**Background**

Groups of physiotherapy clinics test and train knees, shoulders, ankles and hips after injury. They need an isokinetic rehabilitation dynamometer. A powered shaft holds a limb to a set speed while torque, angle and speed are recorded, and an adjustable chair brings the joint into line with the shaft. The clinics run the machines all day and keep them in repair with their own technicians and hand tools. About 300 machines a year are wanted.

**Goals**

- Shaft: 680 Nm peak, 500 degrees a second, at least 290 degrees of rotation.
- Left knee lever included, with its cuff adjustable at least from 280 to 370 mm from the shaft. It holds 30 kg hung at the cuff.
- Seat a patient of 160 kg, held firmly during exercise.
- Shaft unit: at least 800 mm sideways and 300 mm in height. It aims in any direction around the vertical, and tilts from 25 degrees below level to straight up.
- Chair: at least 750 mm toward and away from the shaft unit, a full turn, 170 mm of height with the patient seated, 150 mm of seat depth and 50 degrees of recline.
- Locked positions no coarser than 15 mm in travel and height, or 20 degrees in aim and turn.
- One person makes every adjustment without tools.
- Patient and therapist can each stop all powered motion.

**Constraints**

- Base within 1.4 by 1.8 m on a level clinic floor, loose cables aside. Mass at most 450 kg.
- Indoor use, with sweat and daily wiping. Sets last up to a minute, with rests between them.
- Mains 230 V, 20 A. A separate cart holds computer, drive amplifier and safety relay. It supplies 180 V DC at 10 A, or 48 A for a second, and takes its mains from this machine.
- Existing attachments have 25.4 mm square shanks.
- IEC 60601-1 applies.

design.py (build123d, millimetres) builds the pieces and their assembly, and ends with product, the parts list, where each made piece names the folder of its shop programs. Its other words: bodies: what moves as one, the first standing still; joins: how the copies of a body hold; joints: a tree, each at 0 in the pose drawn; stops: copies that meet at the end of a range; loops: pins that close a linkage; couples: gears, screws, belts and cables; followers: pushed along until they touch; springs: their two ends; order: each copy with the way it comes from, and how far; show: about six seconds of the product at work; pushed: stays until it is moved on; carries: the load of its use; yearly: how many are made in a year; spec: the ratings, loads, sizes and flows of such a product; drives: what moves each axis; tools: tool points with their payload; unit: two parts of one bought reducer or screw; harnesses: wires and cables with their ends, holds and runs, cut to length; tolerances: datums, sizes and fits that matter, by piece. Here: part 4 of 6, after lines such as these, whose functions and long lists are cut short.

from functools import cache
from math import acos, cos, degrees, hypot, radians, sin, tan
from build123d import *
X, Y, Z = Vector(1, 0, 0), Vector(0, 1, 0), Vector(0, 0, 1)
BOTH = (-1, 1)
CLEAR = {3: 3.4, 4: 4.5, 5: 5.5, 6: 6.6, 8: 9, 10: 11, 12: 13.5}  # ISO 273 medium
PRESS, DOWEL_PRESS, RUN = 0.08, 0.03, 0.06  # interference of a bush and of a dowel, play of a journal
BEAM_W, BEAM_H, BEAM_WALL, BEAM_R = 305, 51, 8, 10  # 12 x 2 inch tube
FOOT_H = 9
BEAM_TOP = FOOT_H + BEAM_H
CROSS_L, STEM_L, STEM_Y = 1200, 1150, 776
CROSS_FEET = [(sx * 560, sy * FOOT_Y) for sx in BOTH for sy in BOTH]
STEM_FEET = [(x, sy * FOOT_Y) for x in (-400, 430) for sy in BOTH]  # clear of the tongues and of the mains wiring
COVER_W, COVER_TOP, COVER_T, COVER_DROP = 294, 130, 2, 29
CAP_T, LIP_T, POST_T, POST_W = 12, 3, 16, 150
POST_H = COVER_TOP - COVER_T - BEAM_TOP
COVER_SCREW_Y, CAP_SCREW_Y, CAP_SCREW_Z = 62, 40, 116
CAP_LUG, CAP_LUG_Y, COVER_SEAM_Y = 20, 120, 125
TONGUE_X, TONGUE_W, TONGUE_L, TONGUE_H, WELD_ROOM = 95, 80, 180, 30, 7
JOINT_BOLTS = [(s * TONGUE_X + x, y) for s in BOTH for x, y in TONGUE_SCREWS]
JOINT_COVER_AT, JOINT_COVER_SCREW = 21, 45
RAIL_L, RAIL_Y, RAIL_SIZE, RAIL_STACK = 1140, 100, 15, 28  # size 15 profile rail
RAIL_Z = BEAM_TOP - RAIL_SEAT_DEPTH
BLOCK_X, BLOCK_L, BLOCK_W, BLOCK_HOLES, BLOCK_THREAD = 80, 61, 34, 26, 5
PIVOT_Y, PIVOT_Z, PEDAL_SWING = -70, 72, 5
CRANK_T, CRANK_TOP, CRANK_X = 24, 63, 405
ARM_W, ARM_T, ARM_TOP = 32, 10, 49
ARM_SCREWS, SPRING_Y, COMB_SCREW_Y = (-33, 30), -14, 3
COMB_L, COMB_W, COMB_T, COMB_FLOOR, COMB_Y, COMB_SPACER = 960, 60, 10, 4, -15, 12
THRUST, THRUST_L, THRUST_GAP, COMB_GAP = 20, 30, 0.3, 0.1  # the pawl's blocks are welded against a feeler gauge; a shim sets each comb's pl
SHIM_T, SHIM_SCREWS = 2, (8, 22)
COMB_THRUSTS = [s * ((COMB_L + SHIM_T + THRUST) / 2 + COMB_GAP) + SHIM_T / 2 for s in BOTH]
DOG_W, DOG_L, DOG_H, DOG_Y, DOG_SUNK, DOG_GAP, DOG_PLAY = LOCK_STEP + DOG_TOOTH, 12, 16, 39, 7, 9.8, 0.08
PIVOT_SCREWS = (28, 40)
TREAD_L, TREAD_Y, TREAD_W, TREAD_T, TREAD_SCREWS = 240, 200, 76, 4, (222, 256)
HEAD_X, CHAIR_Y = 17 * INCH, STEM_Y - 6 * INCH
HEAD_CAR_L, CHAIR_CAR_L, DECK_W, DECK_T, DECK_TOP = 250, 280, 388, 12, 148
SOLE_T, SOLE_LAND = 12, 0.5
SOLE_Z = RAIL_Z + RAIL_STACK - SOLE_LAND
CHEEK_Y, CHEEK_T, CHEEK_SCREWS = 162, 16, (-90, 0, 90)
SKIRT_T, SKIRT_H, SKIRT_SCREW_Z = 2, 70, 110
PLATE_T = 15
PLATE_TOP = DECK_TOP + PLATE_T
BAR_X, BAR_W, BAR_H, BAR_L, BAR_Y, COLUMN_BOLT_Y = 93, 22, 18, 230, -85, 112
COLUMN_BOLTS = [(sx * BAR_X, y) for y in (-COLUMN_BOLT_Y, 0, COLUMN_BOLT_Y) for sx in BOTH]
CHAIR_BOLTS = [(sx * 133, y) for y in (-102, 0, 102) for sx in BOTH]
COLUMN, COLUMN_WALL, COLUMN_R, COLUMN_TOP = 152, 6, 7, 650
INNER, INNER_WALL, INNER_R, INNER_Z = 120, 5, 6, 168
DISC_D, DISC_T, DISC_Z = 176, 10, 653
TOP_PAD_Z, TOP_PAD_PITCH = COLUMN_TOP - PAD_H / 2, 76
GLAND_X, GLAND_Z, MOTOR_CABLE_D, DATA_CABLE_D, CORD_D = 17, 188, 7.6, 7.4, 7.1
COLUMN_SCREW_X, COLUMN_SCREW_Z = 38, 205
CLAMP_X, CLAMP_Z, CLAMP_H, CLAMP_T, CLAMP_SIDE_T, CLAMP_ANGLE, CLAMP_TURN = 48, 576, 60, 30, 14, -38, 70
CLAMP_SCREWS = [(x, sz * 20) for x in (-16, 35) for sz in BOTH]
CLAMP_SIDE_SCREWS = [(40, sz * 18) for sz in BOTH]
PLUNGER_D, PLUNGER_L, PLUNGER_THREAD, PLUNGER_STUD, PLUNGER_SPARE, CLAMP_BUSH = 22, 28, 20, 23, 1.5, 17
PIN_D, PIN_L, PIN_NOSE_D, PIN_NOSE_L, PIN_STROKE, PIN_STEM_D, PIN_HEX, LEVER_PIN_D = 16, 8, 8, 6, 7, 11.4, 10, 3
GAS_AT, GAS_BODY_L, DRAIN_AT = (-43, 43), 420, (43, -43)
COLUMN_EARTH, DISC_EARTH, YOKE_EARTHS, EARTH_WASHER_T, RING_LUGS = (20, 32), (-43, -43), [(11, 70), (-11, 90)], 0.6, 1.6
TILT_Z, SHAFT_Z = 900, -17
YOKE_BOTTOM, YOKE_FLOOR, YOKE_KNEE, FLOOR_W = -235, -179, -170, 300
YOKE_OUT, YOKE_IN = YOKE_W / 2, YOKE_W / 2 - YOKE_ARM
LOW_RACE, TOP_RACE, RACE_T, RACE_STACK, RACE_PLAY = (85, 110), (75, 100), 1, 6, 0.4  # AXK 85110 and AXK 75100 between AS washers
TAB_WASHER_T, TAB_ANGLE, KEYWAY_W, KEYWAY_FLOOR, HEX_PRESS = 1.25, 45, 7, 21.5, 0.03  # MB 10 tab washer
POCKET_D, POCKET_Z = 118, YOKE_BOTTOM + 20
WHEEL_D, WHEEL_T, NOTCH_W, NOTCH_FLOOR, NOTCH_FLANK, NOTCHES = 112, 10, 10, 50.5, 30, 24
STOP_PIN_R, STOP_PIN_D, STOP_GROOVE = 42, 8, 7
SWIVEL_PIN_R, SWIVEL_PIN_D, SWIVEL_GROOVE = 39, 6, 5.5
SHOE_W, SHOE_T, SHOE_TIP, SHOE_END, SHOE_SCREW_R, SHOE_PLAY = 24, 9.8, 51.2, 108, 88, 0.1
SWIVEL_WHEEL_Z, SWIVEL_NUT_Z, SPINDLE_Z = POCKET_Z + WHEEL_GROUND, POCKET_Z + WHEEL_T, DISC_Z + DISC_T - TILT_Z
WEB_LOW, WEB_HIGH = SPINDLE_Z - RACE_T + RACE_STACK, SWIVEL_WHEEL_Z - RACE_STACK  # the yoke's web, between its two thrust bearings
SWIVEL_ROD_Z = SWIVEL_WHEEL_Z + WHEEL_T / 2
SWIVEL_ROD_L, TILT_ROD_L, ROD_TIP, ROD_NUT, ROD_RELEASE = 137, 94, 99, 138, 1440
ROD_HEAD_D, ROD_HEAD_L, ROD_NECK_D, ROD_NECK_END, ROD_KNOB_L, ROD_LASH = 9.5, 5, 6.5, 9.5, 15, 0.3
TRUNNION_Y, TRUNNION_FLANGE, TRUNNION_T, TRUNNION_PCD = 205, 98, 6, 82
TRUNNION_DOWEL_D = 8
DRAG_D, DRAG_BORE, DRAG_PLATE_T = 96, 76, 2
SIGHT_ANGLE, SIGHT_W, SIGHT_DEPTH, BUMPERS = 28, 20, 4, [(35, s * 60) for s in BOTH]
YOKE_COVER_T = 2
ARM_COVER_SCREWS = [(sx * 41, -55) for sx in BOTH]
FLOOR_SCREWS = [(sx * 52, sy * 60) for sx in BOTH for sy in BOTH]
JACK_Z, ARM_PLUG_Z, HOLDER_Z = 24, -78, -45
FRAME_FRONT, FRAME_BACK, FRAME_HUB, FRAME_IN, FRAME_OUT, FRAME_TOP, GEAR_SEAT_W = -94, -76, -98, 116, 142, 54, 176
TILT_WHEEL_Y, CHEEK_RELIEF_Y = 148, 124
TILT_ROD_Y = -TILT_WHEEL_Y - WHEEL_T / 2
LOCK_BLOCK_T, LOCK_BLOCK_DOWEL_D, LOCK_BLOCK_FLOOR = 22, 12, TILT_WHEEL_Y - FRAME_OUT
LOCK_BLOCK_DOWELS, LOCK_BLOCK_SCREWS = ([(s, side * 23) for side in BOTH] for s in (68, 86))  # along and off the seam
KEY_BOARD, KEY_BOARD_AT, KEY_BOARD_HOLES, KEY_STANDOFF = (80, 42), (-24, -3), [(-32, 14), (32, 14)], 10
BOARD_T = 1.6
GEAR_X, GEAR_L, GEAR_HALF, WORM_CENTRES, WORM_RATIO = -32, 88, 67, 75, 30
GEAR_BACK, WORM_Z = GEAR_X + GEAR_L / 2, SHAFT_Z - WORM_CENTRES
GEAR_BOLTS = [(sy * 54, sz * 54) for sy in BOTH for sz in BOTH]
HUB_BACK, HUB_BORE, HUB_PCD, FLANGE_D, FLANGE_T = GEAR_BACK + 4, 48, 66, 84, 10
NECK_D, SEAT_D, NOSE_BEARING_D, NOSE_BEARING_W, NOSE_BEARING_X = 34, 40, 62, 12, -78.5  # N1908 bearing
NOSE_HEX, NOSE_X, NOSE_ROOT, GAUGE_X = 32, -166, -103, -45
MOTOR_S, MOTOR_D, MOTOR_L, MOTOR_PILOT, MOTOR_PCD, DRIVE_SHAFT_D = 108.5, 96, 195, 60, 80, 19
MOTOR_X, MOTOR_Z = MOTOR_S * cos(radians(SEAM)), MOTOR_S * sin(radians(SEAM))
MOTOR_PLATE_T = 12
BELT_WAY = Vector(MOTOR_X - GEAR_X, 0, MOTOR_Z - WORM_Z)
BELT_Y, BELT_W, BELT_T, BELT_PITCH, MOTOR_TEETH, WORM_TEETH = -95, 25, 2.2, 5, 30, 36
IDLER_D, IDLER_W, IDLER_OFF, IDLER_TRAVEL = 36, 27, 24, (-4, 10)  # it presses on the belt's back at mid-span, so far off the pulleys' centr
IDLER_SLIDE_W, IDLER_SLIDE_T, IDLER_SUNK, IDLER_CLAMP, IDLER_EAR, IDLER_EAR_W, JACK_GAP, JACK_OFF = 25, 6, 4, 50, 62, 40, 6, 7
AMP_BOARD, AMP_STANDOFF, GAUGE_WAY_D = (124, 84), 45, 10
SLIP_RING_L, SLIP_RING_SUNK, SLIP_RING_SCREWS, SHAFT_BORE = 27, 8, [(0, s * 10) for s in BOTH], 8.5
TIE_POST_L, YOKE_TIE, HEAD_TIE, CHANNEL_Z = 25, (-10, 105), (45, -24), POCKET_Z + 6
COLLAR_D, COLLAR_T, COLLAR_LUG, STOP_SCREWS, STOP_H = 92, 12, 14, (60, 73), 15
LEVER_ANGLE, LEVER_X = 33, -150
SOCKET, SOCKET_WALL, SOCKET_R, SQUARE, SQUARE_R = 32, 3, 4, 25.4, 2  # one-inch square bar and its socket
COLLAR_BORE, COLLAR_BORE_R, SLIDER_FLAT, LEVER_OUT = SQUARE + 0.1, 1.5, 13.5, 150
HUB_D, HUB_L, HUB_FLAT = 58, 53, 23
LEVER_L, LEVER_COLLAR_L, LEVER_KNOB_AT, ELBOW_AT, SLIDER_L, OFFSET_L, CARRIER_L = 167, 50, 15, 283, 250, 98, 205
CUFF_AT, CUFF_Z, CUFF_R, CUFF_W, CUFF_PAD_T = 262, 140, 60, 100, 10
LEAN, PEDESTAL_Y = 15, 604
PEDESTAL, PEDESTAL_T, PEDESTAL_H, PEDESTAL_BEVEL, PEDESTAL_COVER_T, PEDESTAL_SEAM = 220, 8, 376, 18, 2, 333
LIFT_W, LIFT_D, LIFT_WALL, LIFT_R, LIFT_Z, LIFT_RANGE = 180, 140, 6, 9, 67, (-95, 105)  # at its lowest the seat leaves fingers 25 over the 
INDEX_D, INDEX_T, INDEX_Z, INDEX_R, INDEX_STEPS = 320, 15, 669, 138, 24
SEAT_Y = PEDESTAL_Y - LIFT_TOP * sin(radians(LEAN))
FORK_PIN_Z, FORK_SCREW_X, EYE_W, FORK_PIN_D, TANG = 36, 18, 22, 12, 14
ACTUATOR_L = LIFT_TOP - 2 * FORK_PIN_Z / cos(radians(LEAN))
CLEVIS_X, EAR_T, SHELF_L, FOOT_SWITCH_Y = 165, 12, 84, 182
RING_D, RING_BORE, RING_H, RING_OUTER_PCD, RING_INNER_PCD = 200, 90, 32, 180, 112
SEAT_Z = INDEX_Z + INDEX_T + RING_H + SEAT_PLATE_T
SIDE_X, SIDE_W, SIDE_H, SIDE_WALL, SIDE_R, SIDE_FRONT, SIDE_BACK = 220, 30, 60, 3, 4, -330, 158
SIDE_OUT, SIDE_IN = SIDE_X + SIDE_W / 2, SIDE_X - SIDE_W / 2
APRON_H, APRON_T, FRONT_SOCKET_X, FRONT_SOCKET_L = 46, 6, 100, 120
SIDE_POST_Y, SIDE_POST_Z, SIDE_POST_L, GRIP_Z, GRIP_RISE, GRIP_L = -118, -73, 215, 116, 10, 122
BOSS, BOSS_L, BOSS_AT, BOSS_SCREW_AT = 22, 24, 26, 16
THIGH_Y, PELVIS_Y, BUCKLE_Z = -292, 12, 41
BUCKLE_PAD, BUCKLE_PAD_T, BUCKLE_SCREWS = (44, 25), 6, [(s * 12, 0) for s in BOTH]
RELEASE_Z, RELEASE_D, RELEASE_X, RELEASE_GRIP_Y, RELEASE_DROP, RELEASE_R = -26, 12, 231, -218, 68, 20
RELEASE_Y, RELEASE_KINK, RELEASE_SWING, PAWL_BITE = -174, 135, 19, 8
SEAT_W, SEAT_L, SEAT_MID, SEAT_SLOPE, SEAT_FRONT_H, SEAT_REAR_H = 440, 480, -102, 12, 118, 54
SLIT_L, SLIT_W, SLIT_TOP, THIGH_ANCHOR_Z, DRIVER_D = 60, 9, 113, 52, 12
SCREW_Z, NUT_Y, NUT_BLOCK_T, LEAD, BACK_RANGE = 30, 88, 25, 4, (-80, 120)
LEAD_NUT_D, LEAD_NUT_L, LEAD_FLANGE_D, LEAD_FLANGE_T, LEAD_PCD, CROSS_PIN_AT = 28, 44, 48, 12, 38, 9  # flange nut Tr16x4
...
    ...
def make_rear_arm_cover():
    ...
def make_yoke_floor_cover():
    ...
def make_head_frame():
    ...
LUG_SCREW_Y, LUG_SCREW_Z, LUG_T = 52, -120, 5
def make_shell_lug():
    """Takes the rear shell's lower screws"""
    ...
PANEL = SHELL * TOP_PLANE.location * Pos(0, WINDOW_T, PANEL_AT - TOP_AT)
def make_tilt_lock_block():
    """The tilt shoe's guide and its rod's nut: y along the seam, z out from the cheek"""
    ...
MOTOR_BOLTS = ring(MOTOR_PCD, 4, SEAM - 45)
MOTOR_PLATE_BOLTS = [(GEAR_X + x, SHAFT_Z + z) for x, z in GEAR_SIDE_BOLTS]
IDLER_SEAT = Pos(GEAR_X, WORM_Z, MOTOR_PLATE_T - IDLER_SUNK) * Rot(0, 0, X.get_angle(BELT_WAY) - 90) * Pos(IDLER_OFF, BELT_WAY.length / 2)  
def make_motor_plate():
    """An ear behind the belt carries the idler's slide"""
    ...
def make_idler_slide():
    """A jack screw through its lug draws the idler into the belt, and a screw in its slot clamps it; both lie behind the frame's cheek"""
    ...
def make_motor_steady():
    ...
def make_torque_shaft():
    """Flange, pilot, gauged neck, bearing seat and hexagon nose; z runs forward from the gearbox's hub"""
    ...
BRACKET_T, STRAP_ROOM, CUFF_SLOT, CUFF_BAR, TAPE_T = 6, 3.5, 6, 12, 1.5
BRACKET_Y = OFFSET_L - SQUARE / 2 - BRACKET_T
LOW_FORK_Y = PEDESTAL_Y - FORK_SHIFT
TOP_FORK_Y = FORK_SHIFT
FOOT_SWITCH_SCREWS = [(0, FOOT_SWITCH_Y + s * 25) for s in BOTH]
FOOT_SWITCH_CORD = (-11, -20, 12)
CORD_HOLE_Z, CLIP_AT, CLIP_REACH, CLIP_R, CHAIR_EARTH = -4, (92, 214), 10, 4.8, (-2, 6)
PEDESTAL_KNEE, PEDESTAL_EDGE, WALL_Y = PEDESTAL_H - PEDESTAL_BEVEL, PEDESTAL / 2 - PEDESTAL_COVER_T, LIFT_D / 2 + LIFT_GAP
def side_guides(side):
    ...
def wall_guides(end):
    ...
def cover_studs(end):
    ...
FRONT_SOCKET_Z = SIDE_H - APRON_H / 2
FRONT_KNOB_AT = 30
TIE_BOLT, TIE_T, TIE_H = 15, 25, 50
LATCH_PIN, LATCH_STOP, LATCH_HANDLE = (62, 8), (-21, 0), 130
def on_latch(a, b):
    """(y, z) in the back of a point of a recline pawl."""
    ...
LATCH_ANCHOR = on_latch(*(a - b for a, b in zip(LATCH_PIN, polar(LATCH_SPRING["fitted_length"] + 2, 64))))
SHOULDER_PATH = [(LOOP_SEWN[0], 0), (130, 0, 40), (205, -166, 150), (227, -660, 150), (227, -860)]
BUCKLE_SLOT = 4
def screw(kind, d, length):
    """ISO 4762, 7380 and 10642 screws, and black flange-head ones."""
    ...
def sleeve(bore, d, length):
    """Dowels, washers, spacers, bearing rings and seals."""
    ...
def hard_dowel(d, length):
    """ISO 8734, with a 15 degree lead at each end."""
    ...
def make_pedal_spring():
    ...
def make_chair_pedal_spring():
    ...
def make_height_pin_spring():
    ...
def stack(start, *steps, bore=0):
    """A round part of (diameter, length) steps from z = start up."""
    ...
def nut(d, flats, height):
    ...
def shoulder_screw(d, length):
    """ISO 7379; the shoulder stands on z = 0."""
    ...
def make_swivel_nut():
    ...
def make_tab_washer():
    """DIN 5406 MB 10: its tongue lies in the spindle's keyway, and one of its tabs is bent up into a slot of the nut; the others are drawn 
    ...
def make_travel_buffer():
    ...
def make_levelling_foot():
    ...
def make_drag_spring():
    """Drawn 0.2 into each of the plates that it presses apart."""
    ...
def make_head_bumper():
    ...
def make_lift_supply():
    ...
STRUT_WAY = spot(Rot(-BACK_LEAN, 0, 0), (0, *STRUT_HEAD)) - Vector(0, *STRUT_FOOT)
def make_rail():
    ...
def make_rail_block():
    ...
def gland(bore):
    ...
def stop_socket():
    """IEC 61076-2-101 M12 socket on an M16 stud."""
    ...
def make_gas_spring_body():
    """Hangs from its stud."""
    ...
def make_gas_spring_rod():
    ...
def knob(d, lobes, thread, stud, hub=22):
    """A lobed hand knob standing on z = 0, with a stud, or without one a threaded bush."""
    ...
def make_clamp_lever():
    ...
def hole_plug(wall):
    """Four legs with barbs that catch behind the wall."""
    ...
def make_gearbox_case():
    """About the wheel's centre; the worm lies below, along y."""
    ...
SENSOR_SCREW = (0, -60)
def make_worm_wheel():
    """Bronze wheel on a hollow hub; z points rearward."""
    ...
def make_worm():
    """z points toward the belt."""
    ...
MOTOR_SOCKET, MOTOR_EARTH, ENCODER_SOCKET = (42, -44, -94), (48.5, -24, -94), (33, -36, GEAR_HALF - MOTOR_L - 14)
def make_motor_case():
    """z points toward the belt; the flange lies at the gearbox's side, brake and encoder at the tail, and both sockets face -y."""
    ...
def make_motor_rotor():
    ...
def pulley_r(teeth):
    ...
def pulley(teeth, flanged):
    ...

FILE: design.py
@cache
def make_belt():
    """x runs from the worm to the motor; its teeth are left off"""
    big, small, back = pulley_r(WORM_TEETH), pulley_r(MOTOR_TEETH), IDLER_D / 2 + BELT_T
    worm, motor, idler = Vector(), X * BELT_WAY.length, Vector(BELT_WAY.length / 2, -IDLER_OFF)
    wrap = degrees(acos((big - small) / BELT_WAY.length))
    on, off = (X.get_angle(idler) + degrees(acos((r + back) / idler.length)) for r in (big, small))
    with BuildPart() as part:
        for t, mode in ((BELT_T, Mode.ADD), (0, Mode.SUBTRACT)):
            arcs = [[centre + Vector(polar(r, angle)) for angle in angles]
                    for centre, r, angles in ((worm, big + t, (wrap, 180, -on)), (idler, back - t, (180 - on, 90, off)), (motor, small + t, (180 + off, 0, wrap)))]
            with BuildSketch():
                with BuildLine():
                    for k, arc in enumerate(arcs):
                        Line(arcs[k - 1][2], arc[0])
                        ThreePointArc(*arc)
                make_face()
            extrude(amount=BELT_W / 2, both=True, mode=mode)
    return part.part


IDLER_GAP = -BELT_Y - IDLER_W / 2 - (GEAR_HALF + MOTOR_PLATE_T - IDLER_SUNK + IDLER_SLIDE_T)


@cache
def make_idler_stud():
    """With the inner rings of the roller's two bearings."""
    with BuildPart() as part:
        add(stack(0.5 - IDLER_SLIDE_T, (6, IDLER_SLIDE_T - 0.5), (20, IDLER_GAP + 8), (14, IDLER_W - 16), (20, 8)))
        extrude(hexagon(5, Plane.XY.offset(IDLER_GAP + IDLER_W)), -4, mode=Mode.SUBTRACT)
    return part.part


@cache
def make_idler_roller():
    with BuildPart() as part:
        add(sleeve(14 + RUN, IDLER_D, IDLER_W))
        for z, way in ((0, Z), (IDLER_W, -Z)):
            hole([(0, 0, z)], way, 20 + RUN, 8 + RUN / 2)
    return part.part


@cache
def make_strain_gauge():
    """A potted full bridge that lies on the shaft's neck."""
    with BuildPart() as part:
        block(16, (NECK_D / 2 - 3, NECK_D / 2 + 2.5), 18)
        hole([(0, 0, -10)], Z, NECK_D, 20)
    return part.part


@cache
def make_slip_ring_stator():
    """Hangs on the amplifier board; z points at the shaft."""
    with BuildPart() as part:
        add(stack(0, (26, 3), (15.5, SLIP_RING_L - 3)))
        hole([(0, 0, 4)], Z, SHAFT_BORE, SLIP_RING_L)
        hole(SLIP_RING_SCREWS, Z, 3, 3)
    return part.part


@cache
def make_slip_ring_rotor():
    with BuildPart() as part:
        pin([(0, 0, SLIP_RING_SUNK)], -Z, SHAFT_BORE - 0.1, 34.9)
    return part.part


@cache
def make_angle_sensor():
    with BuildPart() as part:
        block(24, (-6, 12), (0, 14))
        hole([(0, 0)], Z, CLEAR[4], 14)
    return part.part


@cache
def standoff(length, thread=3):
    with BuildPart() as part:
        extrude(hexagon(7), length)
        pin([(0, 0)], -Z, 4, 7)
        hole([(0, 0, length)], -Z, thread, 9)
    return part.part


@cache
def make_key_switch():
    with BuildPart() as part:
        block(12, 15, (0, KEY_STANDOFF + 9))
        fillet(part.edges().filter_by(Axis.Z), 1.5)
        chamfer(part.edges().group_by(Axis.Z)[-1], 1)
    return part.part


@cache
def make_stop_button():
    with BuildPart() as part:
        turned([(0, -24), (8, -24), (8, 0), (10, 0), (10, 4), (16, 4), (16, 12, 6), (0, 15)])
    return part.part


COIL_DROP, COIL_D, COIL_TURNS, HAND_STOP_X, HOLSTER_T = -405, 15, 100, -78, 6
JACK_BORE = 6.5  # IEC 61076-2-104 snap-in connector


@cache
def make_hand_stop():
    """Angled plug, coiled cord and thumb switch, as they hang on the arm; z points away from the cover, and the coil's turns are drawn as rings"""
    lift, top = 14, HOLDER_Z - JACK_Z + 40
    with BuildPart() as part:
        pin([(0, 0, -5)], Z, JACK_BORE, 7)
        pin([(0, 0, 2)], Z, 18, 19)
        with BuildLine(Plane.XY.offset(lift)) as cord:
            FilletPolyline((0, -70), (0, COIL_DROP - JACK_Z), (HAND_STOP_X, COIL_DROP - JACK_Z), (HAND_STOP_X, top - 115), radius=-HAND_STOP_X / 2 - 1)
        with BuildSketch(Plane((0, -70, lift), z_dir=Y)):
            Circle(COIL_D / 2 - 1.5)
        sweep()
        with Locations(*[cord.wire().location_at((k + 0.5) / COIL_TURNS) for k in range(COIL_TURNS)]):
            Cylinder(COIL_D / 2, 4)
        pin([(0, -4, lift), (HAND_STOP_X, top - 50, lift)], -Y, 5, 70)
        with Locations(place((HAND_STOP_X, top, lift), -Y)):
            Cone(14, 7, 80, align=(Align.CENTER, Align.CENTER, Align.MIN))
        pin([(HAND_STOP_X, top, lift)], Y, 13, 5)
    return part.part


@cache
def make_hand_stop_holster():
    """Held by a screw of the arm's cover."""
    x, z = ARM_COVER_SCREWS[0]
    with BuildPart() as part:
        block((HAND_STOP_X - x, 9), 18, (0, HOLSTER_T))
        pin([(HAND_STOP_X - x, -9, 14)], Y, 30, 18)
        with Locations(place((HAND_STOP_X - x, HOLDER_Z + 40 - z, 14), -Y)):
            Cone(14.2, 7.2, 80, align=(Align.CENTER, Align.CENTER, Align.MIN), mode=Mode.SUBTRACT)
        block((HAND_STOP_X - x - 4, HAND_STOP_X - x + 4), 20, (14, 30), Mode.SUBTRACT)
        hole([(0, 0)], Z, CLEAR[5], HOLSTER_T)
    return part.part


@cache
def make_actuator_case():
    """From the lower eye up; the motor stands beside the tube, and both sockets face down behind the rear hatch."""
    with BuildPart() as part:
        block(EYE_W, 2 * TANG, (-TANG, 26))
        block((-32, 74), 76, (24, 72))
        fillet([e for e in part.edges().filter_by(Axis.Z) if e.length > 40], 12)
        pin([(46, 0, 72)], Z, 54, 130)
        pin([(0, 0, 72)], Z, 37, ACTUATOR_L + LIFT_RANGE[0] - 96)
        hole([(0, 0, PISTON_Z + LIFT_RANGE[0])], Z, 33, LIFT_RANGE[1] - LIFT_RANGE[0] + 30)
        hole([(0, 0, PISTON_Z)], Z, 28.1, ACTUATOR_L)
        hole([(-EYE_W, 0, 0)], X, FORK_PIN_D + 0.1, 2 * EYE_W)
        with Locations(POWER_SOCKET):
            block(13, 13.3, (0, 11.2), Mode.SUBTRACT)
        with Locations(CONTROL_SOCKET):
            block(10.2, 4.2, (0, 6.2), Mode.SUBTRACT)
    return part.part


PISTON_Z, POWER_SOCKET, CONTROL_SOCKET = 180, (40, 26, 24), (-16, 33, 24)


@cache
def make_actuator_rod():
    with BuildPart() as part:
        pin([(0, 0, PISTON_Z)], Z, 32.9, 30)
        pin([(0, 0, PISTON_Z)], Z, 28, ACTUATOR_L - PISTON_Z - 22)
        block(EYE_W, 2 * TANG, (ACTUATOR_L - 22, ACTUATOR_L + TANG))
        hole([(-EYE_W, 0, ACTUATOR_L)], X, FORK_PIN_D + 0.1, 2 * EYE_W)
    return part.part


@cache
def slewing_ring(outer):
    race, lip = (RING_OUTER_PCD + RING_INNER_PCD) / 4, RING_H / 2
    with BuildPart() as part:
        if outer:
            turned([(race - 5, 0), (RING_D / 2, 0), (RING_D / 2, RING_H - 4), (race - 5, RING_H - 4), (race - 5, lip + 5), (race + 3, lip + 5), (race + 3, lip - 5), (race - 5, lip - 5)])
            counterbored([(*p, RING_H - 4) for p in ring(RING_OUTER_PCD, 8, 22.5)], -Z, 6, RING_H, 10)
        else:
            r, gap = race - 5.05, 0.03
            turned([(RING_BORE / 2, 4), (r, 4), (r, lip - 5 + gap), (r + 8, lip - 5 + gap), (r + 8, lip + 5 - gap), (r, lip + 5 - gap), (r, RING_H), (RING_BORE / 2, RING_H)])
            hole([(*p, RING_H) for p in ring(RING_INNER_PCD, 6)], -Z, 8, 18)
    return part.part


@cache
def make_foot_switch():
    """Its contacts and the end of its lead are potted in the middle block."""
    with BuildPart() as part:
        with BuildSketch():
            SlotOverall(190, 74)
        extrude(amount=4)
        block(34, 32, (0, 18))
        pin([(s * 58, 0) for s in BOTH], Z, 72, 19)
        fillet(part.edges().group_by(Axis.Z)[-1], 8)
        pin([FOOT_SWITCH_CORD], Y, 10, 5)
        hole([(x, y - FOOT_SWITCH_Y) for x, y in FOOT_SWITCH_SCREWS], Z, CLEAR[5], 4)
    return part.part


@cache
def make_cord_clip():
    with BuildPart() as part:
        block(10, (-5, CLIP_REACH), (0, 2.4))
        pin([(-5, CLIP_REACH, CLIP_R)], X, 2 * CLIP_R, 10)
        hole([(-5, CLIP_REACH, CLIP_R)], X, CORD_D, 10)
        hole([(0, 0)], Z, CLEAR[5], 3)
    return part.part


@cache
def make_handwheel():
    with BuildPart() as part:
        pin([(0, 0)], Z, 30, 24)
        with Locations((0, 0, 22)):
            Torus(54, 8)
            with PolarLocations(30, 3):
                Box(44, 12, 6)
        turned([(0, 18), (14, 18), (14, 27), (0, 27)])
        pin([(54, 0, 26)], Z, 14, 50)
        hole([(0, 0)], Z, 12, 20)
        hole([(0, -15, CROSS_PIN_AT)], Y, 4, 30)
    return part.part


NUT_FRONT, HANDWHEEL_Y = NUT_Y - NUT_BLOCK_T / 2 - LEAD_FLANGE_T, TIE_Y + TIE_T / 2 + 0.2


@cache
def make_lead_nut():
    with BuildPart() as part:
        add(stack(0, (LEAD_FLANGE_D, LEAD_FLANGE_T), (LEAD_NUT_D, LEAD_NUT_L - LEAD_FLANGE_T), bore=16.1))
        hole(ring(LEAD_PCD, 6), Z, 6, LEAD_FLANGE_T)
    return part.part


@cache
def make_lead_screw():
    """End collar, thread, thrust collar, journal and the handwheel's seat, along the seat's y; the end collar is a washer on a screw"""
    start = NUT_FRONT - BACK_RANGE[1]
    with BuildPart() as part:
        add(stack(start - 6, (23, 6), (16, TIE_Y - TIE_T / 2 - 6 - start), (23, 6), (13.92, TIE_T + 0.2), (12, 19)))
        hole([(0, -6, HANDWHEEL_Y + CROSS_PIN_AT)], Y, 4, 12)
    return part.part


@cache
def grip(bar, d, length, ribs=0):
    """Stretched over its bar."""
    bore = round(0.97 * bar, 1)
    with BuildPart() as part:
        turned([(bore / 2, 0), (d / 2, 0), (d / 2, length + 4, 3), (0, length + 4), (0, length), (bore / 2, length)])
        for k in range(ribs):
            with Locations((0, 0, length * (k + 1) / (ribs + 1))):
                Torus(d / 2 + 0.6, 1.8, mode=Mode.SUBTRACT)
    return part.part


BUCKLE_SIDE, BUCKLE_PIVOT = [(-49, 0), (9, 0), (9, 18, 8), (-49, 10, 3)], [(-WEB_W / 2 - 6, -16, 9.5)]


@cache
def make_buckle():
    """A cam buckle's frame; the webbing runs along y."""
    floor = BUCKLE_SLOT - WEB_T / 2
    with BuildPart() as part:
        extrude(outline(BUCKLE_SIDE, Plane.YZ), WEB_W / 2 + 5, both=True)
        block(WEB_W + 2, 100, (floor, 30), Mode.SUBTRACT)
        hole(BUCKLE_PIVOT, X, 6, WEB_W + 12)
        hole(BUCKLE_SCREWS, Z, 8, floor)
        lead_in([(*p, floor) for p in BUCKLE_SCREWS], -Z, 8, 2.72)
    return part.part


@cache
def make_buckle_cam():
    """The sprung lever with its pin, drawn shut"""
    with BuildPart() as part:
        extrude(outline(BUCKLE_SIDE, Plane.YZ), WEB_W / 2 + 0.5, both=True)
        split(bisect_by=Plane.XY.offset(BUCKLE_SLOT + WEB_T / 2))
        split(bisect_by=Plane.XZ.offset(8))
        pin(BUCKLE_PIVOT, X, 6, WEB_W + 12)
    return part.part


@cache
def make_mains_socket():
    """One outline serves for inlet and outlet"""
    with BuildPart() as part:
        with BuildSketch():
            RectangleRounded(26, 31, 3)
        extrude(amount=3)
        pin([(0, 0)], -Z, 23.6, 22)
        hole([(0, 0, 3)], -Z, 20, 18)
        pin([(0, 0)], -Z, 11, 20)
        hole([(y - INLET_Y, z - SOCKET_Z) for y, z in SOCKET_SCREWS[:2]], Z, CLEAR[3], 3)
    return part.part


@cache
def make_lift_relay():
    with BuildPart() as part:
        block(48, 10, (0, 2))
        block(32, 22, (0, 36))
        hole(RELAY_EARS, Z, CLEAR[3], 2)
    return part.part


# ---------------------------------------------------------------- Places

CROSS = Location()
COLUMN_AT, CHAIR_AT = Pos(HEAD_X, 0, 0), Pos(0, CHAIR_Y, 0)
CARRIAGES = (COLUMN_AT, CHAIR_AT * Rot(0, 0, 90))
HALF_TURN, FLIP = (Location(), Rot(0, 0, 180)), Rot(180, 0, 0)
PEDALS = [*CROSS_CRANKS, STEM * STEM_PEDAL, STEM * TWIN_PEDAL]
CRANKS = PEDALS + [STEM * c for c in CROSS_CRANKS]
COMB_CRANKS = CRANKS[:3] + CRANKS[4:]
COMBS = [base * Pos(0, COMB_Y, CRANK_TOP + COMB_SPACER) for base in (CROSS, STEM)]
SHIMS = [comb * place((COMB_L / 2, 0, COMB_T / 2), X, Y) for comb in COMBS]
PEDAL_SPRINGS = [p * Pos(0, SPRING_Y, FOOT_H + BEAM_WALL - 2) for p in PEDALS[:3]]
COVERED = [spot(base, p) for base, car in zip((CROSS, STEM), CARRIAGES) for p in RAIL_SCREWS if any((spot(base, p) - spot(car, (*b, RAIL_Z))).length < BLOCK_L / 2 + 4 for b in BLOCKS)]
UNCOVERED = [spot(base, p) for base in (CROSS, STEM) for p in RAIL_SCREWS if spot(base, p) not in COVERED]
POSTS = [base * turn * Pos((POST_T - length) / 2, 0, BEAM_TOP) for base, length in ((CROSS, CROSS_L), (STEM, STEM_L)) for turn in HALF_TURN]
LIP, SOCKET_CAP = STEM * place((-STEM_L / 2, 0, 0), -X, -Y), STEM * place((STEM_L / 2, 0, 0), X, Y)
END_CAPS, LIFT_SUPPLY = [turn * place((CROSS_L / 2, 0, 0), X, Y) for turn in HALF_TURN], STEM * Pos(*SUPPLY_AT, FOOT_H + BEAM_WALL)
CAP_LUGS = [p * Pos(s * CAP_LUG_Y, CAP_LUG_Z) for p in END_CAPS for s in BOTH]
CLAMP, CLAMP_SIDE = COLUMN_AT * place((CLAMP_X, -COLUMN / 2, CLAMP_Z), -Y, X), COLUMN_AT * place((COLUMN / 2, -COLUMN / 2, CLAMP_Z), X, Y)
PLUNGER = CLAMP * Pos(0, 0, (INNER - COLUMN) / 2) * Rot(0, 0, CLAMP_ANGLE)
GLANDS = [COLUMN_AT * place((s * GLAND_X, -COLUMN / 2, GLAND_Z), -Y, X) for s in BOTH]
HEAD = Pos(HEAD_X, 0, TILT_Z)
TRUNNIONS = [HEAD * place((0, s * TRUNNION_Y, 0), -Y * s, X * s) for s in BOTH]
ARM_COVERS = [HEAD * place((0, s * YOKE_OUT, 0), Y * s, -X * s) for s in BOTH]
TILT_WHEEL, DRAG = HEAD * place((0, -TILT_WHEEL_Y, 0), -Y, X) * Rot(0, 0, -120), HEAD * place((0, TILT_WHEEL_Y, 0), Y, X)
SWIVEL_ROD, TILT_ROD = HEAD * place((0, -ROD_TIP, SWIVEL_ROD_Z), -Y, X), HEAD * SHELL * place((ROD_TIP, TILT_ROD_Y, 0), X, Y)
LOCK_BLOCK = HEAD * SHELL * place((0, -FRAME_OUT, 0), -Y, -Z)
SHOES = [HEAD * Pos(0, 0, POCKET_Z) * Rot(0, 0, 180), LOCK_BLOCK * Pos(0, 0, LOCK_BLOCK_FLOOR)]
MOTOR, WORM = HEAD * place((MOTOR_X, 0, MOTOR_Z), -Y, X), HEAD * place((GEAR_X, 0, WORM_Z), -Y, X)
ROTOR = HEAD * place((MOTOR_X, 0, MOTOR_Z), -Y, BELT_WAY)
MOTOR_PLATE, STEADY = HEAD * place((0, -GEAR_HALF, 0), -Y, X), HEAD * place((0, GEAR_HALF + MOTOR_PLATE_T, 0), -Y, X)
IDLER_SLIDE = MOTOR_PLATE * IDLER_SEAT
IDLER = IDLER_SLIDE * Pos(0, 0, IDLER_SLIDE_T + IDLER_GAP)
GEAR_REAR, DIAL = HEAD * place((GEAR_BACK, 0, SHAFT_Z), X, Y), HEAD * place((FRAME_HUB, 0, SHAFT_Z), -X, -Y)
KEY_BOARD_PLACE = HEAD * PANEL * Pos(*KEY_BOARD_AT, -KEY_STANDOFF - BOARD_T)
SLIP_RING = GEAR_REAR * Pos(0, 0, AMP_STANDOFF) * FLIP


def on_shaft(x):
    """On the output shaft, z toward the patient and x down the lever."""
    return HEAD * place((x, 0, SHAFT_Z), -X, (0, -sin(radians(LEVER_ANGLE)), -cos(radians(LEVER_ANGLE))))


LEVER, STOP_COLLAR = on_shaft(LEVER_X), on_shaft(NOSE_ROOT - COLLAR_T) * FLIP
LEVER_COLLAR = LEVER * place((HUB_FLAT + LEVER_L, 0, 0), X, Y + Z)
LEVER_KNOB = LEVER_COLLAR * place((SLIDER_FLAT + 30, 0, LEVER_KNOB_AT), X, Z)
BRACKET, CUFF = LEVER * place((CUFF_AT, -BRACKET_Y - BRACKET_T, CUFF_Z), Y, Z), LEVER * place((CUFF_AT, 0, CUFF_Z), X, -Z)
LIFT_AXIS = Pos(0, PEDESTAL_Y, PLATE_TOP) * Rot(LEAN, 0, 0)
ACTUATOR = LIFT_AXIS * Pos(0, 0, FORK_PIN_Z / cos(radians(LEAN)))
PEDESTAL_SIDES, PEDESTAL_WALLS = ({s: LIFT_AXIS * place(out * s * at, out * s, Z.cross(out * s)) for s in BOTH} for out, at in ((X, PEDESTAL / 2 - PEDESTAL_T), (Y, WALL_Y)))
SIDE_GUIDES, WALL_GUIDES = ([walls[s] * Pos(*p) for s in BOTH for p in points(s)] for walls, points in ((PEDESTAL_SIDES, side_guides), (PEDESTAL_WALLS, wall_guides)))
COVER_STUDS = [PEDESTAL_WALLS[s] * Pos(*p, PEDESTAL_T) for s in BOTH for p in cover_studs(s)]
LIFT_GLAND, SWITCH_SOCKET = (PEDESTAL_WALLS[1] * Pos(s * GLAND_X, CORD_HOLE_Z, PEDESTAL_T) for s in BOTH)
CORD_GLAND, FOOT_SWITCH = SOCKET_CAP * Pos(CORD_Y, SOCKET_Z, CAP_T), CHAIR_AT * Pos(0, FOOT_SWITCH_Y, PLATE_TOP)
CORD_CLIP, LIFT_RELAY = CHAIR_AT * Pos(*CLIP_AT, PLATE_TOP) * Rot(0, 0, -90), SOCKET_CAP * Pos(RELAY_Y, SOCKET_Z) * FLIP
EARTHS = [SOCKET_CAP * Pos(EARTH_Y, SOCKET_Z) * FLIP, STEM * Pos(*STEM_EARTH, FOOT_H + BEAM_WALL), CHAIR_AT * Pos(*CHAIR_EARTH, PLATE_TOP), COLUMN_AT * Pos(*COLUMN_EARTH, DECK_TOP) * FLIP,
          COLUMN_AT * Pos(*DISC_EARTH, DISC_Z) * FLIP, *[HEAD * Pos(*p, CHANNEL_Z) for p in YOKE_EARTHS], MOTOR * place(MOTOR_EARTH, X, Y)]  # socket cap, stem, chair, column, inner column, yoke, motor
FORKS = [Pos(0, LOW_FORK_Y, PLATE_TOP), Pos(0, SEAT_Y + TOP_FORK_Y, INDEX_Z) * FLIP]
CLEVISES = [CHAIR_AT * place((s * CLEVIS_X, -CHAIR_CAR_L / 2 - EAR_T, DECK_TOP + PLATE_T / 2), -Y, X) for s in BOTH]
SEAT = Pos(0, SEAT_Y, SEAT_Z)
RELEASE = SEAT * Pos(0, RELEASE_Y, RELEASE_Z)
FRONT_SOCKETS = [SEAT * place((s * FRONT_SOCKET_X, SIDE_FRONT, FRONT_SOCKET_Z), Y, -Z) for s in BOTH]
SIDE_POSTS = [SEAT * place((s * (SIDE_OUT + SOCKET / 2), SIDE_POST_Y, SIDE_POST_Z), Z, -Y) for s in BOTH]
GRIPS = [SEAT * place((s * (SIDE_OUT + SOCKET / 2), SIDE_POST_Y - SOCKET / 2, GRIP_Z), (0, *polar(1, 180 - GRIP_RISE)), X) for s in BOTH]
LEAD_SCREW = SEAT * place((0, 0, SCREW_Z), Y, X)
HINGE = SEAT * Pos(0, HINGE_Y, HINGE_Z)
BACK = HINGE * Rot(-BACK_LEAN, 0, 0)
SLIDE_BARS = [SEAT * place((s * SLIDE_X, SLIDE_BACK, SCREW_Z), Z * s, X * s) for s in BOTH]
SLIDE_BOSSES = [SEAT * place((s * SIDE_IN, y, SCREW_Z), -X * s, Z) for s in BOTH for y in SLIDE_STATIONS]
STRUT = HINGE * place((SIDE_IN - STRUT_EYE_W / 2, *STRUT_FOOT), STRUT_WAY, X)
COVER_POSTS = [HINGE * place((s * (SECTOR_X + SECTOR_T), *p), X * s) for s in BOTH for p in SIDE_COVER_SCREWS]
BOSSES = [tube * place((SOCKET / 2, 0, FRONT_KNOB_AT), X, Z) for tube in FRONT_SOCKETS] + [BACK * place((0, MAST_Y + SLEEVE_D / 2, MAST_KNOB_Z), Y, X)]
POST_BOSSES = [tube * place((SOCKET / 2, 0, BOSS_AT), X, Z) * turn for tube, turn in zip(SIDE_POSTS, HALF_TURN)]
BUCKLES = [frame * place((s * SIDE_OUT, y, z), X * s, Y * s) * Rot(0, 0, s * turn)
           for frame, y, z, turn in ((SEAT, THIGH_Y, BUCKLE_Z, 0), (SEAT, PELVIS_Y, BUCKLE_Z, 0), (BACK, 0, BACK_BUCKLE_Z, BACK_BUCKLE_TURN)) for s in BOTH]
MAST_KNOB = BACK * place((0, MAST_Y + MAST_D / 2 + 30, MAST_KNOB_Z), Y, X)
LATCH = BACK * place((0, 0, LATCH_Z), -X, (0, on_latch(1, 0)[0], on_latch(1, 0)[1] - LATCH_Z))
LATCH_PULL = (Vector(0, *on_latch(*LATCH_PIN)) - Vector(0, *LATCH_ANCHOR)).normalized()
LATCH_SPRINGS = [BACK * place(Vector(s * LATCH_SPRING_X, *LATCH_ANCHOR) + LATCH_PULL, LATCH_PULL, X.cross(LATCH_PULL)) for s in BOTH]
CUSHIONS = [SEAT * Pos(0, SEAT_MID, SIDE_H), BACK * place((0, -BACK_D / 2, BACK_MID), -Y, X), BACK * place((0, MAST_Y - MAST_D / 2, HEADREST_MID), -Y, X)]
SHOULDER_STRAPS = [BACK * place((s * (ANCHOR_X + END_SCREW), SHOULDER_STRAP_Y, ANCHOR_Z + ANCHOR_T + END_PLATE_T / 2), -Y * s, X * s) for s in BOTH]
HANG = (Vector(SHOULDER_PATH[3][:2]) - Vector(SHOULDER_PATH[2][:2])).normalized()
LAP_STRAP = HINGE * place((-SECTOR_X - SECTOR_T, *LAP_ANCHOR), Y, -Z) * Pos(END_SCREW, LAP_SPACER + END_PLATE_T / 2)
THIGH_STRAP, STRAP_TAB = SEAT * place((0, THIGH_Y, 0), -Y, X), SEAT * place((END_PLATE_T / 2, THIGH_Y, THIGH_ANCHOR_Z - END_SCREW), X, -Z)
STRAP_ENDS = [*SHOULDER_STRAPS, THIGH_STRAP * Pos(0, THIGH_ANCHOR_Z) * Rot(0, 0, 90), LAP_STRAP]
STRAP_SCREWS = [end * place((-END_SCREW, END_PLATE_T / 2, 0), Y) for end in STRAP_ENDS]


def wall_screws(size, pitch, z):
    return [place(p, out) for points, out in wall_points(size, pitch, z) for p in points]


if __name__ == "__main__":
    cap, button, sunk = (lambda d, length, kind=kind: screw(kind, d, length) for kind in ("ISO4762", "ISO7380", "ISO10642"))
    assembly = Compound(children=[
        CROSS * make_crossbar(),  # Crossbar-1
        STEM * make_stem(),  # Stem-1
        *[p * make_end_cap() for p in END_CAPS],  # End cap

        *[p * FLIP * make_cap_lug() for p in CAP_LUGS],  # Cap lug
        *[p * Pos(0, 0, CAP_T) * sunk(6, 25) for p in CAP_LUGS],  # End cap screw
        *[p * make_cover_post() for p in POSTS],  # Cover post
        *[p * place((POST_T / 2, 0, SOLE_Z + SOLE_T / 2 - BEAM_TOP), X, Y) * make_travel_buffer() for p in POSTS],  # Travel buffer
        *[base * Pos(*p) * make_levelling_foot() for base, feet in ((CROSS, CROSS_FEET), (STEM, STEM_FEET)) for p in feet],  # Levelling foot
        *[base * place((x, COMB_Y + COMB_W - THRUST_L, BEAM_TOP + THRUST / 2), Y, X) * make_thrust_block() for base in (CROSS, STEM) for x in COMB_THRUSTS],  # Thrust block
        *[Pos(s * TONGUE_X, BEAM_W / 2, BEAM_TOP - BEAM_WALL) * make_joint_tongue() for s in BOTH],  # Joint tongue
        *[Pos(x, BEAM_W / 2 + y, BEAM_TOP) * sunk(8, 25) for x, y in JOINT_BOLTS],  # Joint bolt
        Pos(0, BEAM_W / 2 + JOINT_COVER_AT, BEAM_TOP) * make_joint_cover(),  # Joint cover-1
        *[Pos(s * JOINT_COVER_SCREW, BEAM_W / 2 + JOINT_COVER_AT, BEAM_TOP + COVER_T) * button(5, 10) for s in BOTH],  # Cover screw
        *[c * Pos(CRANK_T / 2 + 0.5, PIVOT_Y, BEAM_TOP) * make_pivot_block() for c in CRANKS],  # Pivot block
        *[c * Pos(CRANK_T / 2 + 0.5 + x, PIVOT_Y, BEAM_TOP + 17) * cap(5, 25) for c in CRANKS for x in PIVOT_SCREWS],  # Pivot block screw
        *[c * place((CRANK_T / 2 + 0.5, PIVOT_Y, PIVOT_Z), -X) * shoulder_screw(10, 25) for c in CRANKS],  # Crank pivot
        *[c * Pos(0, PIVOT_Y, PIVOT_Z) * make_lock_crank() for c in CRANKS],  # Lock crank
        *[p * Pos(0, 0, ARM_TOP - ARM_T) * make_pedal_arm() for p in PEDALS],  # Pedal arm
        *[p * Pos(0, y, CRANK_TOP) * button(6, 25) for p in PEDALS for y in ARM_SCREWS],  # Pedal arm screw
        *[p * Pos(0, TREAD_Y, ARM_TOP) * make_pedal_tread() for p in PEDALS],  # Pedal tread
        *[p * Pos(0, y, ARM_TOP + TREAD_T) * button(6, 12) for p in PEDALS for y in TREAD_SCREWS],  # Tread screw
        *[p * make_pedal_spring() for p in PEDAL_SPRINGS[:2]],  # Pedal spring
        PEDAL_SPRINGS[2] * make_chair_pedal_spring(),  # Chair pedal spring-1
        *[c * Pos(0, COMB_SCREW_Y, CRANK_TOP) * sleeve(6.4, 16, COMB_SPACER) for c in COMB_CRANKS],  # Comb spacer
        *[p * make_lock_comb() for p in COMBS],  # Lock comb
        *[p * make_comb_shim() for p in SHIMS],  # Comb shim
        *[p * Pos(x, 0, SHIM_T) * button(4, 10) for p in SHIMS for x in SHIM_SCREWS],  # Shim screw
        *[c * Pos(0, COMB_SCREW_Y, CRANK_TOP + COMB_SPACER + COMB_FLOOR) * cap(6, 25) for c in COMB_CRANKS],  # Comb screw
        PEDALS[3] * Pos(0, COMB_SCREW_Y, CRANK_TOP) * shoulder_screw(8, COMB_SPACER + COMB_FLOOR),  # Pull screw-1
        *[base * Pos(0, s * RAIL_Y, RAIL_Z) * make_rail() for base in (CROSS, STEM) for s in BOTH],  # Rail
        *[Pos(p) * Pos(0, 0, RAIL_SIZE - 5.3) * cap(4, 16) for p in COVERED + UNCOVERED],  # Rail screw
        *[car * Pos(*p, RAIL_Z) * make_rail_block() for car in CARRIAGES for p in BLOCKS],  # Rail block
        CARRIAGES[0] * Pos(0, 0, SOLE_Z) * make_head_sole(),  # Head sole-1
        CARRIAGES[1] * Pos(0, 0, SOLE_Z) * make_chair_sole(),  # Chair sole-1
        *[car * Pos(0, DOG_Y, SOLE_Z + DOG_SUNK - DOG_H) * make_lock_dog() for car in CARRIAGES],  # Lock dog
        *[car * Pos(0, DOG_Y, SOLE_Z + SOLE_T) * cap(6, 12) for car in CARRIAGES],  # Dog screw
        *[car * Pos(*p, SOLE_Z + SOLE_T) * cap(4, 16) for car in CARRIAGES for p in BLOCK_SCREWS],  # Block screw
        Pos(0, 0, COVER_TOP) * make_crossbar_cover(),  # Crossbar cover-1
        STEM * Pos(0, 0, COVER_TOP) * make_stem_cover(),  # Stem cover-1
        *[p * Pos(0, s * COVER_SCREW_Y, POST_H + COVER_T) * button(5, 10) for p in POSTS for s in BOTH],  # Cover screw
        LIP * make_stem_lip(),  # Stem lip-1
        *[LIP * Pos(s * CAP_SCREW_Y, CAP_SCREW_Z, LIP_T) * button(5, 10) for s in BOTH],  # Cover screw
        SOCKET_CAP * make_socket_cap(),  # Socket cap-1
        *[SOCKET_CAP * Pos(s * CAP_SCREW_Y, CAP_SCREW_Z, CAP_T) * button(5, 25) for s in BOTH],  # Socket cap screw
        SOCKET_CAP * Pos(INLET_Y, SOCKET_Z, CAP_T) * make_mains_socket(),  # Mains inlet-1
        SOCKET_CAP * Pos(OUTLET_Y, SOCKET_Z, CAP_T) * make_mains_socket(),  # Cart outlet-1
        LIFT_RELAY * make_lift_relay(),  # Lift relay-1
        *[p * button(3, 10) for p in [SOCKET_CAP * Pos(*p, CAP_T + 3) for p in SOCKET_SCREWS] + [LIFT_RELAY * Pos(*p, 2) for p in RELAY_EARS]],  # Socket screw
        SOCKET_CAP * Pos(STOP_SOCKET_Y, SOCKET_Z, CAP_T) * stop_socket(),  # Stop socket-1
        *[SOCKET_CAP * Pos(y, SOCKET_Z, CAP_T) * stack(-34, (14, 22), (16, CAP_T), (21, 3), (9, 6)) for y in BREAKERS_Y],  # Lift breaker
        LIFT_SUPPLY * make_lift_supply(),  # Lift supply-1
        *[LIFT_SUPPLY * Pos(*p, -BEAM_WALL) * FLIP * sunk(4, 12) for p in SUPPLY_SCREWS],  # Supply screw
        *[p * sleeve(5.3, 10, EARTH_WASHER_T) for p in EARTHS],  # Earth washer
        *[p * Pos(0, 0, EARTH_WASHER_T + RING_LUGS) * button(5, 10) for p in EARTHS],  # Earth screw
        *[p * gland(CORD_D + 0.1) for p in (CORD_GLAND, LIFT_GLAND)],  # Cable gland
        GLANDS[1] * gland(DATA_CABLE_D + 0.2),  # Data cable gland-1
        GLANDS[0] * gland(MOTOR_CABLE_D + 0.2),  # Motor cable gland-1
        *[CARRIAGES[0] * Pos(0, s * CHEEK_Y, SOLE_Z + SOLE_T) * make_head_cheek() for s in BOTH],  # Head cheek
        *[CARRIAGES[1] * Pos(0, s * CHEEK_Y, SOLE_Z + SOLE_T) * make_chair_cheek() for s in BOTH],  # Chair cheek
        CARRIAGES[0] * Pos(0, 0, DECK_TOP - DECK_T) * make_head_deck(),  # Head deck-1
        CARRIAGES[1] * Pos(0, 0, DECK_TOP - DECK_T) * make_chair_deck(),  # Chair deck-1
        *[car * Pos(*p, DECK_TOP) * sunk(8, 60) for car in CARRIAGES for p in SADDLE_SCREWS],  # Saddle screw
        *[CARRIAGES[0] * turn * Pos(0, CHEEK_Y, DECK_TOP - DECK_T) * make_head_skirt() for turn in HALF_TURN],  # Head skirt
        *[CARRIAGES[1] * turn * Pos(0, CHEEK_Y, DECK_TOP - DECK_T) * make_chair_skirt() for turn in HALF_TURN],  # Chair skirt
        *[car * place((sx * length / 2, sy * CHEEK_Y, SKIRT_SCREW_Z), X * sx) * button(5, 10) for car, length in zip(CARRIAGES, (HEAD_CAR_L, CHAIR_CAR_L)) for sx in BOTH for sy in BOTH],  # Skirt screw

        COLUMN_AT * Pos(0, 0, DECK_TOP) * make_column_foot(),  # Column foot-1
        COLUMN_AT * Pos(0, 0, PLATE_TOP) * make_outer_column(),  # Outer column-1
        *[COLUMN_AT * place((s * COLUMN_SCREW_X, -COLUMN / 2, COLUMN_SCREW_Z), -Y) * sunk(4, 6) for s in BOTH],  # Column screw
        *[COLUMN_AT * Pos(s * BAR_X, BAR_Y, PLATE_TOP) * make_docking_bar() for s in BOTH],  # Docking bar
        *[COLUMN_AT * Pos(*p, PLATE_TOP + BAR_H - 10) * cap(10, 35) for p in COLUMN_BOLTS[:4]],  # Column bolt
        *[at * Pos(*p, PLATE_TOP) * sunk(10, 30) for at, bolts in ((COLUMN_AT, COLUMN_BOLTS[4:]), (CHAIR_AT, CHAIR_BOLTS)) for p in bolts],  # Foot bolt
        *[COLUMN_AT * p * make_column_top_pad() for p in pads(COLUMN - 2 * COLUMN_WALL, TOP_PAD_Z, -1)],  # Column top pad
        *[COLUMN_AT * p * sunk(4, 14) for p in wall_screws(COLUMN, TOP_PAD_PITCH, TOP_PAD_Z)],  # Top pad screw
        CLAMP * make_clamp_block(),  # Clamp block-1
        CLAMP_SIDE * make_clamp_side_block(),  # Clamp side block-1
        *[CLAMP * Pos(*p, CLAMP_T - 6) * cap(6, 30) for p in CLAMP_SCREWS],  # Clamp block screw
        *[CLAMP_SIDE * Pos(*p, CLAMP_SIDE_T - 8) * cap(6, 12) for p in CLAMP_SIDE_SCREWS],  # Side block screw
        PLUNGER * make_clamp_plunger(),  # Clamp plunger-1
        PLUNGER * make_height_pin(),  # Height pin-1
        PLUNGER * Pos(0, 0, PIN_L) * make_height_pin_spring(),  # Height pin spring-1
        PLUNGER * place((-10, 0, PIN_END - CLAMP_BUSH / 2), X) * sleeve(1.8, LEVER_PIN_D, 20),  # Lever pin-1
        PLUNGER * Pos(0, 0, PLUNGER_END) * make_clamp_lever(),  # Clamp lever-1
        COLUMN_AT * Pos(0, 0, INNER_Z) * make_inner_column(),  # Inner column-1
        *[COLUMN_AT * p * make_column_low_pad() for p in LOW_PADS],  # Column low pad
        *[COLUMN_AT * p * Pos(0, 0, 5) * button(5, 10) for p in LOW_PAD_SCREWS],  # Low pad screw
        COLUMN_AT * Pos(0, 0, DISC_Z) * make_swivel_disc(),  # Swivel disc-1
        COLUMN_AT * Pos(*GAS_AT, DISC_Z) * make_gas_spring_body(),  # Gas spring body-1
        COLUMN_AT * Pos(*GAS_AT, PLATE_TOP) * make_gas_spring_rod(),  # Gas spring rod-1
        COLUMN_AT * Pos(*GAS_AT, DECK_TOP) * FLIP * sunk(6, 25),  # Gas spring screw-1
        HEAD * Pos(0, 0, SPINDLE_Z) * make_swivel_spindle(),  # Swivel spindle-1
        HEAD * Pos(0, 0, SPINDLE_Z - RACE_T) * sleeve(*LOW_RACE, RACE_T),  # Lower thrust race-1
        HEAD * Pos(0, 0, SPINDLE_Z) * sleeve(*LOW_RACE, RACE_STACK - RACE_T),  # Lower thrust bearing-1
        HEAD * Pos(0, 0, WEB_HIGH) * sleeve(*TOP_RACE, RACE_STACK - RACE_T),  # Upper thrust bearing-1
        HEAD * Pos(0, 0, SWIVEL_WHEEL_Z - RACE_T) * sleeve(*TOP_RACE, RACE_T),  # Upper thrust race-1
        HEAD * Pos(0, 0, POCKET_Z) * make_swivel_lock_wheel(),  # Swivel lock wheel-1
        TILT_WHEEL * make_tilt_lock_wheel(),  # Tilt lock wheel-1
        COLUMN_AT * Pos(0, -SWIVEL_PIN_R, DISC_Z) * hard_dowel(SWIVEL_PIN_D, 20),  # Swivel stop pin-1
        TILT_WHEEL * Pos(0, -STOP_PIN_R, WHEEL_T - 22) * hard_dowel(STOP_PIN_D, 22),  # Tilt stop pin-1
        HEAD * Pos(0, 0, SWIVEL_NUT_Z) * Rot(0, 0, TAB_ANGLE) * make_tab_washer(),  # Tab washer-1
        HEAD * Pos(0, 0, SWIVEL_NUT_Z + TAB_WASHER_T) * make_swivel_nut(),  # Swivel nut-1

        HEAD * make_yoke(),  # Yoke-1
        HEAD * Pos(0, 0, WEB_LOW) * make_swivel_bush(),  # Swivel bush-1
        SWIVEL_ROD * make_swivel_lock_rod(),  # Swivel lock rod-1
        TILT_ROD * make_tilt_lock_rod(),  # Tilt lock rod-1
        *[rod * Pos(0, 0, length - ROD_KNOB_L) * knob(62, 4, 12, 0) for rod, length in ((SWIVEL_ROD, SWIVEL_ROD_L), (TILT_ROD, TILT_ROD_L))],  # Lock knob
        *[p * make_lock_shoe() for p in SHOES],  # Lock shoe
        *[p * Pos(0, SHOE_SCREW_R) * shoulder_screw(8, 10) for p in SHOES],  # Shoe screw
        *[p * make_trunnion() for p in TRUNNIONS],  # Trunnion
        *[t * Pos(*p, -TRUNNION_T) * FLIP * button(8, 20) for t in TRUNNIONS for p in ring(TRUNNION_PCD, 6)],  # Trunnion screw
        *[t * Pos(*p, -TRUNNION_T) * sleeve(0, TRUNNION_DOWEL_D, 20) for t in TRUNNIONS for p in TRUNNION_DOWELS],  # Trunnion dowel
        DRAG * FLIP * sleeve(DRAG_BORE, DRAG_D, TILT_WHEEL_Y - FRAME_OUT),  # Drag lining-1
        *[DRAG * Pos(0, 0, z) * make_drag_plate() for z in (0, WHEEL_T - DRAG_PLATE_T)],  # Drag plate
        DRAG * Pos(0, 0, WHEEL_T / 2) * make_drag_spring(),  # Drag spring-1
        ARM_COVERS[0] * make_front_arm_cover(),  # Front arm cover-1
        ARM_COVERS[1] * make_rear_arm_cover(),  # Rear arm cover-1
        ARM_COVERS[1] * Pos(*ARM_COVER_SCREWS[0], YOKE_COVER_T) * make_hand_stop_holster(),  # Hand stop holster-1
        ARM_COVERS[1] * Pos(*ARM_COVER_SCREWS[0], YOKE_COVER_T + HOLSTER_T) * button(5, 16),  # Holster screw-1
        *[ARM_COVERS[k] * Pos(*ARM_COVER_SCREWS[j], YOKE_COVER_T) * button(5, 12) for k, j in ((0, 0), (0, 1), (1, 1))],  # Yoke cover screw
        HEAD * Pos(0, 0, YOKE_FLOOR) * make_yoke_floor_cover(),  # Yoke floor cover-1
        *[HEAD * Pos(*p, YOKE_FLOOR + YOKE_COVER_T) * make_head_bumper() for p in BUMPERS],  # Head bumper
        *[HEAD * Pos(*p, YOKE_FLOOR + YOKE_COVER_T) * button(5, 12) for p in FLOOR_SCREWS],  # Yoke cover screw
        ARM_COVERS[0] * Pos(0, ARM_PLUG_Z, YOKE_COVER_T) * hole_plug(YOKE_COVER_T),  # Arm plug-1
        ARM_COVERS[1] * Pos(0, JACK_Z, YOKE_COVER_T) * stack(-11, (10, 11), (14, 2), bore=JACK_BORE),  # Hand stop jack-1
        ARM_COVERS[1] * Pos(0, JACK_Z, 0) * FLIP * nut(10, 13, 2.5),  # Jack nut-1
        ARM_COVERS[1] * Pos(0, JACK_Z, YOKE_COVER_T) * make_hand_stop(),  # Hand stop-1

        HEAD * make_head_frame(),  # Head frame-1
        *[HEAD * place((0, s * FRAME_OUT, 0), -Y * s) * make_tilt_bush() for s in BOTH],  # Tilt bush
        LOCK_BLOCK * make_tilt_lock_block(),  # Tilt lock block-1
        *[LOCK_BLOCK * Pos(n, s, LOCK_BLOCK_T - 9) * cap(8, 25) for s, n in LOCK_BLOCK_SCREWS],  # Lock block screw
        *[LOCK_BLOCK * Pos(n, s, -22) * sleeve(0, LOCK_BLOCK_DOWEL_D, 40) for s, n in LOCK_BLOCK_DOWELS],  # Lock block dowel
        HEAD * make_shell_lug(),  # Shell lug-1
        *[HEAD * place((FRAME_BACK + LUG_T, s * LUG_SCREW_Y, LUG_SCREW_Z), X) * button(5, 16) for s in BOTH],  # Lug screw
        HEAD * Pos(GEAR_X, 0, SHAFT_Z) * make_gearbox_case(),  # Gearbox case-1
        on_shaft(GEAR_X) * FLIP * make_worm_wheel(),  # Worm wheel-1
        WORM * make_worm(),  # Worm-1
        *[on_shaft(GEAR_X + x) * sleeve(78, 90, 17) for x in (-19, 36)],  # Taper bearing cup
        *[on_shaft(GEAR_X + x) * sleeve(65, 77.96, 16.5) for x in (-19, 35.5)],  # Taper bearing cone
        *[HEAD * place((FRAME_FRONT + 8, y, SHAFT_Z + z), -X) * cap(10, 25) for y, z in GEAR_BOLTS],  # Gearbox bolt
        on_shaft(HUB_BACK) * make_torque_shaft(),  # Torque shaft-1
        *[on_shaft(HUB_BACK + FLANGE_T) * Pos(*p) * FLIP * cap(8, 20) for p in ring(HUB_PCD, 8)],  # Shaft screw
        on_shaft(GAUGE_X) * make_strain_gauge(),  # Strain gauge-1
        on_shaft(HUB_BACK + FLANGE_T) * make_slip_ring_rotor(),  # Slip ring rotor-1
        SLIP_RING * make_slip_ring_stator(),  # Slip ring stator-1
        on_shaft(HUB_BACK + FLANGE_T - 1) * sleeve(FLANGE_D + 0.1, FLANGE_D + 10, 8),  # Encoder ring-1
        GEAR_REAR * Pos(*SENSOR_SCREW) * make_angle_sensor(),  # Angle sensor-1
        GEAR_REAR * Pos(*SENSOR_SCREW, 14) * cap(4, 20),  # Sensor screw-1
        on_shaft(NOSE_BEARING_X) * sleeve(SEAT_D, 50.96, NOSE_BEARING_W),  # Nose bearing inner-1
        on_shaft(NOSE_BEARING_X) * sleeve(51, NOSE_BEARING_D, NOSE_BEARING_W),  # Nose bearing outer-1
        on_shaft(NOSE_BEARING_X - NOSE_BEARING_W - 0.5) * sleeve(SEAT_D, NOSE_BEARING_D, 7),  # Shaft seal-1
        MOTOR_PLATE * make_motor_plate(),  # Motor plate-1
        STEADY * make_motor_steady(),  # Motor steady-1
        *[MOTOR_PLATE * Pos(*p, MOTOR_PLATE_T - 6) * cap(8, 16) for p in MOTOR_PLATE_BOLTS],  # Motor plate screw
        *[STEADY * Pos(*p) * FLIP * cap(8, 25) for p in MOTOR_PLATE_BOLTS],  # Steady screw
        MOTOR * make_motor_case(),  # Motor case-1
        ROTOR * make_motor_rotor(),  # Motor rotor-1
        *[MOTOR * Pos(*p, GEAR_HALF + MOTOR_PLATE_T - 6) * cap(6, 16) for p in MOTOR_BOLTS],  # Motor screw
        ROTOR * Pos(0, 0, -BELT_Y) * pulley(MOTOR_TEETH, True),  # Motor pulley-1
        WORM * Pos(0, 0, -BELT_Y) * pulley(WORM_TEETH, False),  # Worm pulley-1
        *[p * place((-DRIVE_SHAFT_D / 2 - 8, 0, -BELT_Y), -X) * stack(-8, (6, 8)) for p in (ROTOR, WORM)],  # Set screw
        HEAD * place((GEAR_X, BELT_Y, WORM_Z), -Y, BELT_WAY) * make_belt(),  # Belt-1
        IDLER_SLIDE * make_idler_slide(),  # Idler slide-1
        IDLER_SLIDE * Pos(0, 0, IDLER_SLIDE_T) * make_idler_stud(),  # Idler stud-1
        IDLER * make_idler_roller(),  # Idler roller-1
        IDLER_SLIDE * Pos(IDLER_CLAMP, 0, IDLER_SLIDE_T) * sleeve(6.4, 12, 1.6),  # Idler washer-1
